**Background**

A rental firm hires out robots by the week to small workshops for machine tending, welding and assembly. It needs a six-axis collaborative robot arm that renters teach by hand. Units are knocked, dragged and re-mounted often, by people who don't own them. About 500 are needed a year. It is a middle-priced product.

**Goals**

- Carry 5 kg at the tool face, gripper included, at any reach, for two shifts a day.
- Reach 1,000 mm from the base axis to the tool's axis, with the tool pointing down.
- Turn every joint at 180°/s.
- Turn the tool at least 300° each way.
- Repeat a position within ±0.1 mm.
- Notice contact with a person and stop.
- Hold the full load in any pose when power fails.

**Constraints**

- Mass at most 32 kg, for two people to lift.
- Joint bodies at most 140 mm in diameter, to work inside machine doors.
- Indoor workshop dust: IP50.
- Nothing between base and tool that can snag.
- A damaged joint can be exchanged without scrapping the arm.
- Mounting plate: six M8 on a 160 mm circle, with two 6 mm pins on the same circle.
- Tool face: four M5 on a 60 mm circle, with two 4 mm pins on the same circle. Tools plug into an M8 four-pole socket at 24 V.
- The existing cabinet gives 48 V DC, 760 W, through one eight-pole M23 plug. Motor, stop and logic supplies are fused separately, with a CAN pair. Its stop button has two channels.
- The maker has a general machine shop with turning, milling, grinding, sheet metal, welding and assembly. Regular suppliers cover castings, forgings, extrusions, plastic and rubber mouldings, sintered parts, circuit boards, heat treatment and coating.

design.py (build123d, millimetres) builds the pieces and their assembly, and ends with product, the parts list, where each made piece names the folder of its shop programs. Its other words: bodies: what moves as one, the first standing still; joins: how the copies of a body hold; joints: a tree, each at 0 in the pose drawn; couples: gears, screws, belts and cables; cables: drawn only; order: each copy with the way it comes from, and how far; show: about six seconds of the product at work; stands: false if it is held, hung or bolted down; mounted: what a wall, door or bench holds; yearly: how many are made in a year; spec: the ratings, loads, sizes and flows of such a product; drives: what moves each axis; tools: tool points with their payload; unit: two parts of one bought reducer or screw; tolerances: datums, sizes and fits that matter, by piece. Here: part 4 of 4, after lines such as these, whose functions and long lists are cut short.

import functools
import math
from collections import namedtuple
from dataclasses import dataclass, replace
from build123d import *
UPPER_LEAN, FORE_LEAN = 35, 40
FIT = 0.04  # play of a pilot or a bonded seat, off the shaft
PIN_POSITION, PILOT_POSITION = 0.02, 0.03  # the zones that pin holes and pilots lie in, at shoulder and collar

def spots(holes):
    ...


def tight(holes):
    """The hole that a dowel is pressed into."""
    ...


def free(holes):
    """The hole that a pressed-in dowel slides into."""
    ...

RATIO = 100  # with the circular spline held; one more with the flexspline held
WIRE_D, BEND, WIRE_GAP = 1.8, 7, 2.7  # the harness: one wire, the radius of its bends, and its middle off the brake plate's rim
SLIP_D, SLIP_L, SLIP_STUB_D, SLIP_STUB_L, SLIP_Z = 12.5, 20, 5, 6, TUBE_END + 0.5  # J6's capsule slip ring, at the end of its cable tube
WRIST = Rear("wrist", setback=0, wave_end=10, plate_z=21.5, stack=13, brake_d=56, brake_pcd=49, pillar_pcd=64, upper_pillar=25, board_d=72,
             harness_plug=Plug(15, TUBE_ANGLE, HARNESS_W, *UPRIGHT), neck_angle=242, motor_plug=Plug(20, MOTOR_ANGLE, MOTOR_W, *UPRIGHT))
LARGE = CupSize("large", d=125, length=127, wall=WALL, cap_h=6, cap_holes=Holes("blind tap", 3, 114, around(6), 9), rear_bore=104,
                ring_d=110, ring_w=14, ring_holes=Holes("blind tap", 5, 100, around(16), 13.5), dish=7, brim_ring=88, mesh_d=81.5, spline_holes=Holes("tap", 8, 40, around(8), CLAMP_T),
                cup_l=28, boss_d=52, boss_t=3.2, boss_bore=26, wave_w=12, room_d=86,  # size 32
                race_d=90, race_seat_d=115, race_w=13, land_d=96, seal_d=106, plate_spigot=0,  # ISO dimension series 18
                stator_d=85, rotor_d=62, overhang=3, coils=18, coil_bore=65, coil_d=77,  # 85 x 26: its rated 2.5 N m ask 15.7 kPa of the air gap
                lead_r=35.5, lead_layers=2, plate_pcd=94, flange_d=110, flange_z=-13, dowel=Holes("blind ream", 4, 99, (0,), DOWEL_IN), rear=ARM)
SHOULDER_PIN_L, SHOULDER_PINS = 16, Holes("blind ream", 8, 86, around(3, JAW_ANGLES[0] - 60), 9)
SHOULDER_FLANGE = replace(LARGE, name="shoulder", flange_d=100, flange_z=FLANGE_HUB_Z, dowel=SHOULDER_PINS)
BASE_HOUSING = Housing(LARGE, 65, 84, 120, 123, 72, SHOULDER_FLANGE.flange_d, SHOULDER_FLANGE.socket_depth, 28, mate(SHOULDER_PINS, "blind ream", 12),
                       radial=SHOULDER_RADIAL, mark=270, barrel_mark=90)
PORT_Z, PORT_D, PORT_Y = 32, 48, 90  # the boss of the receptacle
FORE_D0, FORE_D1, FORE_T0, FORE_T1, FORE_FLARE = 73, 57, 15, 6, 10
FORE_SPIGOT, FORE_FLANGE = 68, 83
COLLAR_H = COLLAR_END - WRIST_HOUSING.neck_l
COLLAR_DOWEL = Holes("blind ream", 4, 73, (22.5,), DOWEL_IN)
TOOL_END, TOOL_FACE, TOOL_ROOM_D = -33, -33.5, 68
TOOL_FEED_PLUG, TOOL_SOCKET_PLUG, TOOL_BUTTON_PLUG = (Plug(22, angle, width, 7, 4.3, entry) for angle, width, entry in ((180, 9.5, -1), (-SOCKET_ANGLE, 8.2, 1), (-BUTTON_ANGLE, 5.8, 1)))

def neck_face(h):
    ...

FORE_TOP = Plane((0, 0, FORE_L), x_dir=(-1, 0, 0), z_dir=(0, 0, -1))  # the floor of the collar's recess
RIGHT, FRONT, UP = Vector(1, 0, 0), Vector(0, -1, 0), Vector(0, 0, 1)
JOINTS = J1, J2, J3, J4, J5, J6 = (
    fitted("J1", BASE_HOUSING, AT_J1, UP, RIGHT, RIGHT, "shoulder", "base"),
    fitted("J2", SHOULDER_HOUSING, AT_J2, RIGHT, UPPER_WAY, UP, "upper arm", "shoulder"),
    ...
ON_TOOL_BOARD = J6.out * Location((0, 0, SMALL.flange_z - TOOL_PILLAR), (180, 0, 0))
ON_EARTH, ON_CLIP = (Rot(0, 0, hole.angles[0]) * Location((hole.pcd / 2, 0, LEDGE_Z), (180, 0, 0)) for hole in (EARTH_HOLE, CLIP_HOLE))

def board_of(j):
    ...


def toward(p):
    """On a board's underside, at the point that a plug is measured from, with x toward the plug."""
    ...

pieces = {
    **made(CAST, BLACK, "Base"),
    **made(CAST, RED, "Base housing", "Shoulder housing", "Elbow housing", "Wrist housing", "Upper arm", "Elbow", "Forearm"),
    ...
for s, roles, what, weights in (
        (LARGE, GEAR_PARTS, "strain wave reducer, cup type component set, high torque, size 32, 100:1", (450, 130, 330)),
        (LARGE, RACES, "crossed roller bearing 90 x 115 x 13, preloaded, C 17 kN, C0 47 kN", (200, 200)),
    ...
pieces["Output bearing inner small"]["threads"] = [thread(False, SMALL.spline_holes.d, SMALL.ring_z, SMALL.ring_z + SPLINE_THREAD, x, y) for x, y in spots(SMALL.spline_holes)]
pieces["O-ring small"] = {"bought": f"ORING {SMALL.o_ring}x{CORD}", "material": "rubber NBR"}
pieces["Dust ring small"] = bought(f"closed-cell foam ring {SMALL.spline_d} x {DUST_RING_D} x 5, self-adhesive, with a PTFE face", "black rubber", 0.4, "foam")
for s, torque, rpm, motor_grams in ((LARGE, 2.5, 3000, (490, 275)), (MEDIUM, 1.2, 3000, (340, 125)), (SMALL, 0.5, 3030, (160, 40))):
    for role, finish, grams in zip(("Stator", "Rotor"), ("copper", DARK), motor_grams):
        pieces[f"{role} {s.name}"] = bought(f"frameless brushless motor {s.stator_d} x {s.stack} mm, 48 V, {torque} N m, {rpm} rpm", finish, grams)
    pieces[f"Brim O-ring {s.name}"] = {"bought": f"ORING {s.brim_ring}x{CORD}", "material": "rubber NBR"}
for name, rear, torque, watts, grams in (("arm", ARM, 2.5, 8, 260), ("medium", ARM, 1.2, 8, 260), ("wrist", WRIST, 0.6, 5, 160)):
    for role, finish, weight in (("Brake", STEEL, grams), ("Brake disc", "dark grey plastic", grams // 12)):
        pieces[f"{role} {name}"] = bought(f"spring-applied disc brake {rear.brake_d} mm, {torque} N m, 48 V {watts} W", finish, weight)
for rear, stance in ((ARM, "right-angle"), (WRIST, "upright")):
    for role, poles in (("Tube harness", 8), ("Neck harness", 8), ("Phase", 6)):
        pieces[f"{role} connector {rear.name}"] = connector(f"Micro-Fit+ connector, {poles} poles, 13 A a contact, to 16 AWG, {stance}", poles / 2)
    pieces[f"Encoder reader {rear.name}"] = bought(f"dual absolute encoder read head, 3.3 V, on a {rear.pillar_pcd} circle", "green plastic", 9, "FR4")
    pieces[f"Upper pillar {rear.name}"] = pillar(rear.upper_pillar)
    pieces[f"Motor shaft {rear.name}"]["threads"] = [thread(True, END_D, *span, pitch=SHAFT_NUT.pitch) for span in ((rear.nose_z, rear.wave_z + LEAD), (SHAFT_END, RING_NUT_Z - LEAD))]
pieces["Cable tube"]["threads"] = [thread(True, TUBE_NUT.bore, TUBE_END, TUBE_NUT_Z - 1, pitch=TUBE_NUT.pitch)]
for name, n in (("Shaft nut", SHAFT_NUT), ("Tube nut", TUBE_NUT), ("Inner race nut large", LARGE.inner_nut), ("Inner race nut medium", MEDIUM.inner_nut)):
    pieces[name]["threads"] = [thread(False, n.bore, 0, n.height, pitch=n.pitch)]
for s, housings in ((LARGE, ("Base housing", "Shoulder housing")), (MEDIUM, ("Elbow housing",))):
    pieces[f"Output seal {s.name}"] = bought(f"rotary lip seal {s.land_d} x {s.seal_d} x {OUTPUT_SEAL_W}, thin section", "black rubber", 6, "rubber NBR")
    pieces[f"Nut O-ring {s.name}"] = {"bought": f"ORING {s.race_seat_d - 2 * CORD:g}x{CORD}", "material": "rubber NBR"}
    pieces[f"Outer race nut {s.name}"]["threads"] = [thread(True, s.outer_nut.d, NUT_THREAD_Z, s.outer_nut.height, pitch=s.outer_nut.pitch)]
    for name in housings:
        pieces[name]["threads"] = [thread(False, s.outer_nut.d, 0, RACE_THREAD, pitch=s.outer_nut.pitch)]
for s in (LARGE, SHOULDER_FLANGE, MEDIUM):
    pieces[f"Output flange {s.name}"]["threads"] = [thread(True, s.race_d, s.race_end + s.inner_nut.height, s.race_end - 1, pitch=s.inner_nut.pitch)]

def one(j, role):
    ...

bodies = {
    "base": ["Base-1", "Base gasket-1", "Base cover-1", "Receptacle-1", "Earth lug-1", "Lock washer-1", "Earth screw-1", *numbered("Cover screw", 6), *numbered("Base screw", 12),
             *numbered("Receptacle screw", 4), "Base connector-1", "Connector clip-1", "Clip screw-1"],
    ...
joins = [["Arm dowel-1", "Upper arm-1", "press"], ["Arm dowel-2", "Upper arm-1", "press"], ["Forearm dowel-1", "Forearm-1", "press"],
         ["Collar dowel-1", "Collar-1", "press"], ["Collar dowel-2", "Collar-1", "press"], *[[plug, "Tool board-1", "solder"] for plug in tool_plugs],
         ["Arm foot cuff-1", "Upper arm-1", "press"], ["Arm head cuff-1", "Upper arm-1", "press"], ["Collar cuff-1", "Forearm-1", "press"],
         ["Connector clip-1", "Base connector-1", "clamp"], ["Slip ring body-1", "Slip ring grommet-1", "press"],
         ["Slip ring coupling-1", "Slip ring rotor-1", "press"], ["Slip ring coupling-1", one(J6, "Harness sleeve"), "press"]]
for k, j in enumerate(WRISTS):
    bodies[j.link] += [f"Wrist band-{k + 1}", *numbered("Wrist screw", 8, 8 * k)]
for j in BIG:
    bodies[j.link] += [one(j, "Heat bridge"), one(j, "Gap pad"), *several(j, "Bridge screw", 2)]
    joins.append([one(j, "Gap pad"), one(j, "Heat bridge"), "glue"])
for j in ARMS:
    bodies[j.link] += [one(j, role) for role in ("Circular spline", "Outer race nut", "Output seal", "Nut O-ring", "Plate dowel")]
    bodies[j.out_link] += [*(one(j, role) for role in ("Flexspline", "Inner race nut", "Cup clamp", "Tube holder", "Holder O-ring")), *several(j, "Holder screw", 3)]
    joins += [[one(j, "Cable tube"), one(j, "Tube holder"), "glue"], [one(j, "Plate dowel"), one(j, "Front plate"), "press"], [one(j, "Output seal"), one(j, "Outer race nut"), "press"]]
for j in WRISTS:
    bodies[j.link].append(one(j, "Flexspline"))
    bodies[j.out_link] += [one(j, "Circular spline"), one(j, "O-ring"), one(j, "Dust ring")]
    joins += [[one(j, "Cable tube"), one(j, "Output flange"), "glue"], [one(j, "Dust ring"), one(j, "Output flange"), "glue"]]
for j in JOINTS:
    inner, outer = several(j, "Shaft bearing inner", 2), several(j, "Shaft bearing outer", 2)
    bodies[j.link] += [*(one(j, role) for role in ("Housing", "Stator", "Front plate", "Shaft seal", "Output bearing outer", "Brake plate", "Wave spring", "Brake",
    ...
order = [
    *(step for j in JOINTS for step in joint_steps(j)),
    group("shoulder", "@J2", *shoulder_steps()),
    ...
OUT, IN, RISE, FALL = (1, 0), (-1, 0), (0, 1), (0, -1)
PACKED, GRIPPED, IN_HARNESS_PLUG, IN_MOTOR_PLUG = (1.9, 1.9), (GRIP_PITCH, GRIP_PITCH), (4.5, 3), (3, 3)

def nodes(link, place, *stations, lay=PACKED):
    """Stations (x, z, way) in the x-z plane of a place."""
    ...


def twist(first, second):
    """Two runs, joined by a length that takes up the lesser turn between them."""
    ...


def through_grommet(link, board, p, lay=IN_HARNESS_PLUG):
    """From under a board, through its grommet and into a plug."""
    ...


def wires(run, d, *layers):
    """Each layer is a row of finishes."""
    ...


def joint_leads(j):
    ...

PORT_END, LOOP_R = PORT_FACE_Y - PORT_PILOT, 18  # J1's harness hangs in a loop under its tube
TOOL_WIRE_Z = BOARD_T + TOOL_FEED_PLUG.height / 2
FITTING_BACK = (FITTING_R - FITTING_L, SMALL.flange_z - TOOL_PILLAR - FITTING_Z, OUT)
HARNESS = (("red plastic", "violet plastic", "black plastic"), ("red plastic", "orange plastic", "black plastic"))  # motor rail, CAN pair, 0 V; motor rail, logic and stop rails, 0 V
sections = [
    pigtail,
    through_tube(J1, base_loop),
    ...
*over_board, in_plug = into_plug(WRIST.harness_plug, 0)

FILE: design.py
by_slip_ring = board_of(J6) * toward(WRIST.harness_plug)
tool_feed = [[*nodes(J6.link, by_slip_ring, (0, SLIP_Z + SLIP_STUB_L + SLIP_L - WRIST.board_z, RISE), *over_board), *nodes(J6.link, by_slip_ring, in_plug, lay=IN_HARNESS_PLUG)],
             twist(nodes("tool", J6.out, (0, SLIP_Z, FALL)), through_grommet("tool", ON_TOOL_BOARD, TOOL_FEED_PLUG, PACKED))]
earth = [*nodes("base", ON_EARTH, (-15, 2, IN)), *nodes("base", Rot(0, 0, 90), (45, PORT_Z + 5, OUT), (PORT_END, PORT_Z + 5, OUT))]
# The cabinet gives three 48 V rails at the receptacle, each behind a fuse of its own. Its pigtail ends in the base connector; from there they go from board to board:
# - Motor rail, 16 A, clamped at 54 V when the arm slows: the half bridges only. It and 0 V are each two thin-wall wires of 16 AWG, one to a contact (8 A of 13).
# - Stop rail, 0.9 A, fuse 1.6 A, 26 AWG: the brake coils, and the 12 V converter of each board's gate drivers. Nothing on a board can feed it from another rail.
# - Logic rail, 0.5 A, fuse 1 A, 26 AWG: each board's 3.3 V (controller, encoders, CAN) and the tool. It stays on in a stop. Only it, 0 V and CAN go through J6's slip ring (2 A a circuit).
# Stop button, two channels: one opens the stop rail, so the gates go dead and the springs apply all six brakes, whatever controllers and turning motors do.
# The other opens the motor rail's contactors and has each controller open its brake switch. The cabinet checks that both rails have fallen.
# Freeing a person: the cabinet's release key picks one joint and feeds stop and logic rails from its battery, with the motor rail open. That joint's brake lifts
# while the teach button or the pendant's is held. Should a board be dead, the cabinet's service lead takes the brake's own plug, under the cap.
# Motor: the board's three half bridges, by the phase connector and 16 AWG leads through the brake plate, two to a phase in J1 and J2. Rated and peak torque take
# 16 and 25 A rms in J1 and J2, 7.5 and 12.5 A in J3, 3 and 6.5 A in the wrist. A thermistor guards each bridge, and a current-time limit each winding.
# Brake: the board's low-side switch, 0.2 A, by the brake connector and a flat twin lead. Both encoders: its SPI port, by the feedback connector and a ribbon of eight cores.
# The tool board makes 24 V, 0.5 A for the tool socket, and reads the teach button; each has a plugged lead. Earth ends on its own screw in the base.
# A harness is threaded through its tube and both grommets with bare contacts, which then click into their plugs; it stays with its joint, and unplugs under the next joint's cap.
# Each pair of 26 AWG wires is one round cable
cables = [
    *(wire for run in sections for wire in wires(run, WIRE_D, *HARNESS)),
    *(wire for run in tool_feed for wire in wires(run, WIRE_D, *(row[1:2] for row in HARNESS))),
    *(lead for j in JOINTS for lead in joint_leads(j)),
    *(wire for p, poles in ((TOOL_SOCKET_PLUG, ("brown plastic", "white plastic", "black plastic", "blue plastic")), (TOOL_BUTTON_PLUG, ("white plastic", "blue plastic")))
      for wire in wires(nodes("tool", ON_TOOL_BOARD * toward(p), (p.r + p.depth / 2, TOOL_WIRE_Z, OUT), FITTING_BACK, lay=(1.25, 0)), 1, poles)),
    *wires(earth, 2.1, ["green plastic"]),
]

# Ranges as the controller counts them, less the angle at which each axis is drawn. J3 counts from a square elbow, and is straight at 90.
RANGES = {"J1": (-180, 180, 0), "J2": (-90, 90, -UPPER_LEAN), "J3": (-70, 240, 90 - UPPER_LEAN - FORE_LEAN), "J4": (-180, 180, 90 - FORE_LEAN), "J5": (-180, 180, 0), "J6": (-360, 360, 0)}
TURNS_ABOUT = {"J1": UP, "J2": RIGHT, "J3": -RIGHT, "J4": RIGHT, "J5": FRONT, "J6": -UP}
# Rated and peak: what the motor gives through gearing of 70 %, within the reducer's own rated and repeated peak torques of 178 and 433, 87 and 204, 31 and 70.
# Stretched level with full load, J2 holds 168 and J3 66. The brakes slip at 250, 120 and 61, under the peaks.
TORQUES = {"large": (175, 280), "medium": (84, 140), "small": (31, 70)}
GEARING = {"large": (RATIO, "Circular spline"), "medium": (-RATIO, "Flexspline"), "small": (RATIO + 1, "Circular spline")}  # turns of the motor, and the gear on the link that moves


def hinges(j):
    """J1 and J2 stand on their outputs and turn their own housings; the others turn their outputs."""
    on, moves = (j.out_link, j.link) if j.size is LARGE else (j.link, j.out_link)
    low, high, drawn = RANGES[j.name]
    hinge = {"type": "hinge", "at": list(j.place.position), "axis": list(TURNS_ABOUT[j.name])}
    return [{"name": j.name, "on": on, "moves": moves, "range": [low - drawn, high - drawn], **hinge},
            {"name": f"{j.name} rotor", "on": j.link, "moves": f"{j.name} rotor", **hinge}]


def located(pilot_d, pilot_z, pins, pin_z, face=Plane.XY):
    """A pilot and the pin holes that go with it, held to close positions and measured on every piece."""
    places = [(pilot_d, (0, 0, pilot_z), PILOT_POSITION), *((pins.d, (x, y, pin_z), PIN_POSITION) for x, y in spots(pins))]
    return {"features": [{"at": [round(v, 2) for v in face.from_local_coords(place)], "d": d, "position": zone} for d, place, zone in places]}


tolerances = {
    "Base housing": located(BASE_HOUSING.socket_d, 2 - BASE_HOUSING.socket_depth, free(SHOULDER_PINS), -BASE_HOUSING.socket_depth - 2, neck_face(BASE_HOUSING)),
    "Output flange shoulder": located(SHOULDER_FLANGE.flange_d - FIT, SHOULDER_FLANGE.flange_z + 2, tight(SHOULDER_PINS), SHOULDER_FLANGE.flange_z + 2),
    "Forearm": located(FORE_FLANGE - FIT, 2, free(COLLAR_DOWEL), 2, FORE_TOP),
    "Collar": located(FORE_FLANGE, COLLAR_H - 2, tight(COLLAR_DOWEL), COLLAR_H - FORE_T1 - 2),
}

product = {
    "name": "Six-axis collaborative robot arm, 5 kg",
    "yearly": 500,
    "pieces": pieces,
    "bodies": bodies,
    "joins": joins,
    "tolerances": tolerances,
    "joints": [hinge for j in JOINTS for hinge in hinges(j)],
    "couples": [{"follows": f"{j.name} rotor", "drive": j.name, "ratio": GEARING[j.size.name][0], "unit": True,
                 "between": [one(j, "Wave generator"), one(j, GEARING[j.size.name][1])]} for j in JOINTS],
    "drives": [{"joint": j.name, "by": [one(j, "Stator"), one(j, "Rotor")], "rated": TORQUES[j.size.name][0], "peak": TORQUES[j.size.name][1], "speed": 180, "brake": True}
               for j in JOINTS],
    "tools": [{"on": "Tool flange-1", "at": list((J6.out * Pos(0, 0, TOOL_FACE)).position), "payload_kg": 5}],
    "cables": cables,
    "order": order,
    "show": [{"move": {"J1": -50, "J2": 60, "J3": -15, "J4": -75, "J5": 0, "J6": 0}, "seconds": 1.4},
             {"move": {"J2": 75, "J3": -20, "J4": -95}, "seconds": 0.6},
             {"move": {"J2": 50, "J3": -5, "J4": -55}, "seconds": 0.6},
             {"move": {"J1": 135, "J2": 65, "J3": 15, "J4": -50, "J5": 60, "J6": 180}, "seconds": 1.8},
             {"move": {"J2": 80, "J3": -5, "J4": -85, "J5": 0}, "seconds": 0.7},
             {"move": {"J1": 0, "J2": 0, "J3": 0, "J4": 0, "J5": 0, "J6": 0}, "seconds": 1.5}],
    "stands": False,
    "mounted": ["Base-1"],
    "spec": {"grams": 28600, "volts": 48, "watts": 760, "ip": 50, "mates": [["Base-1", "PCD 160"], ["Tool flange-1", "PCD 60"]]},
}
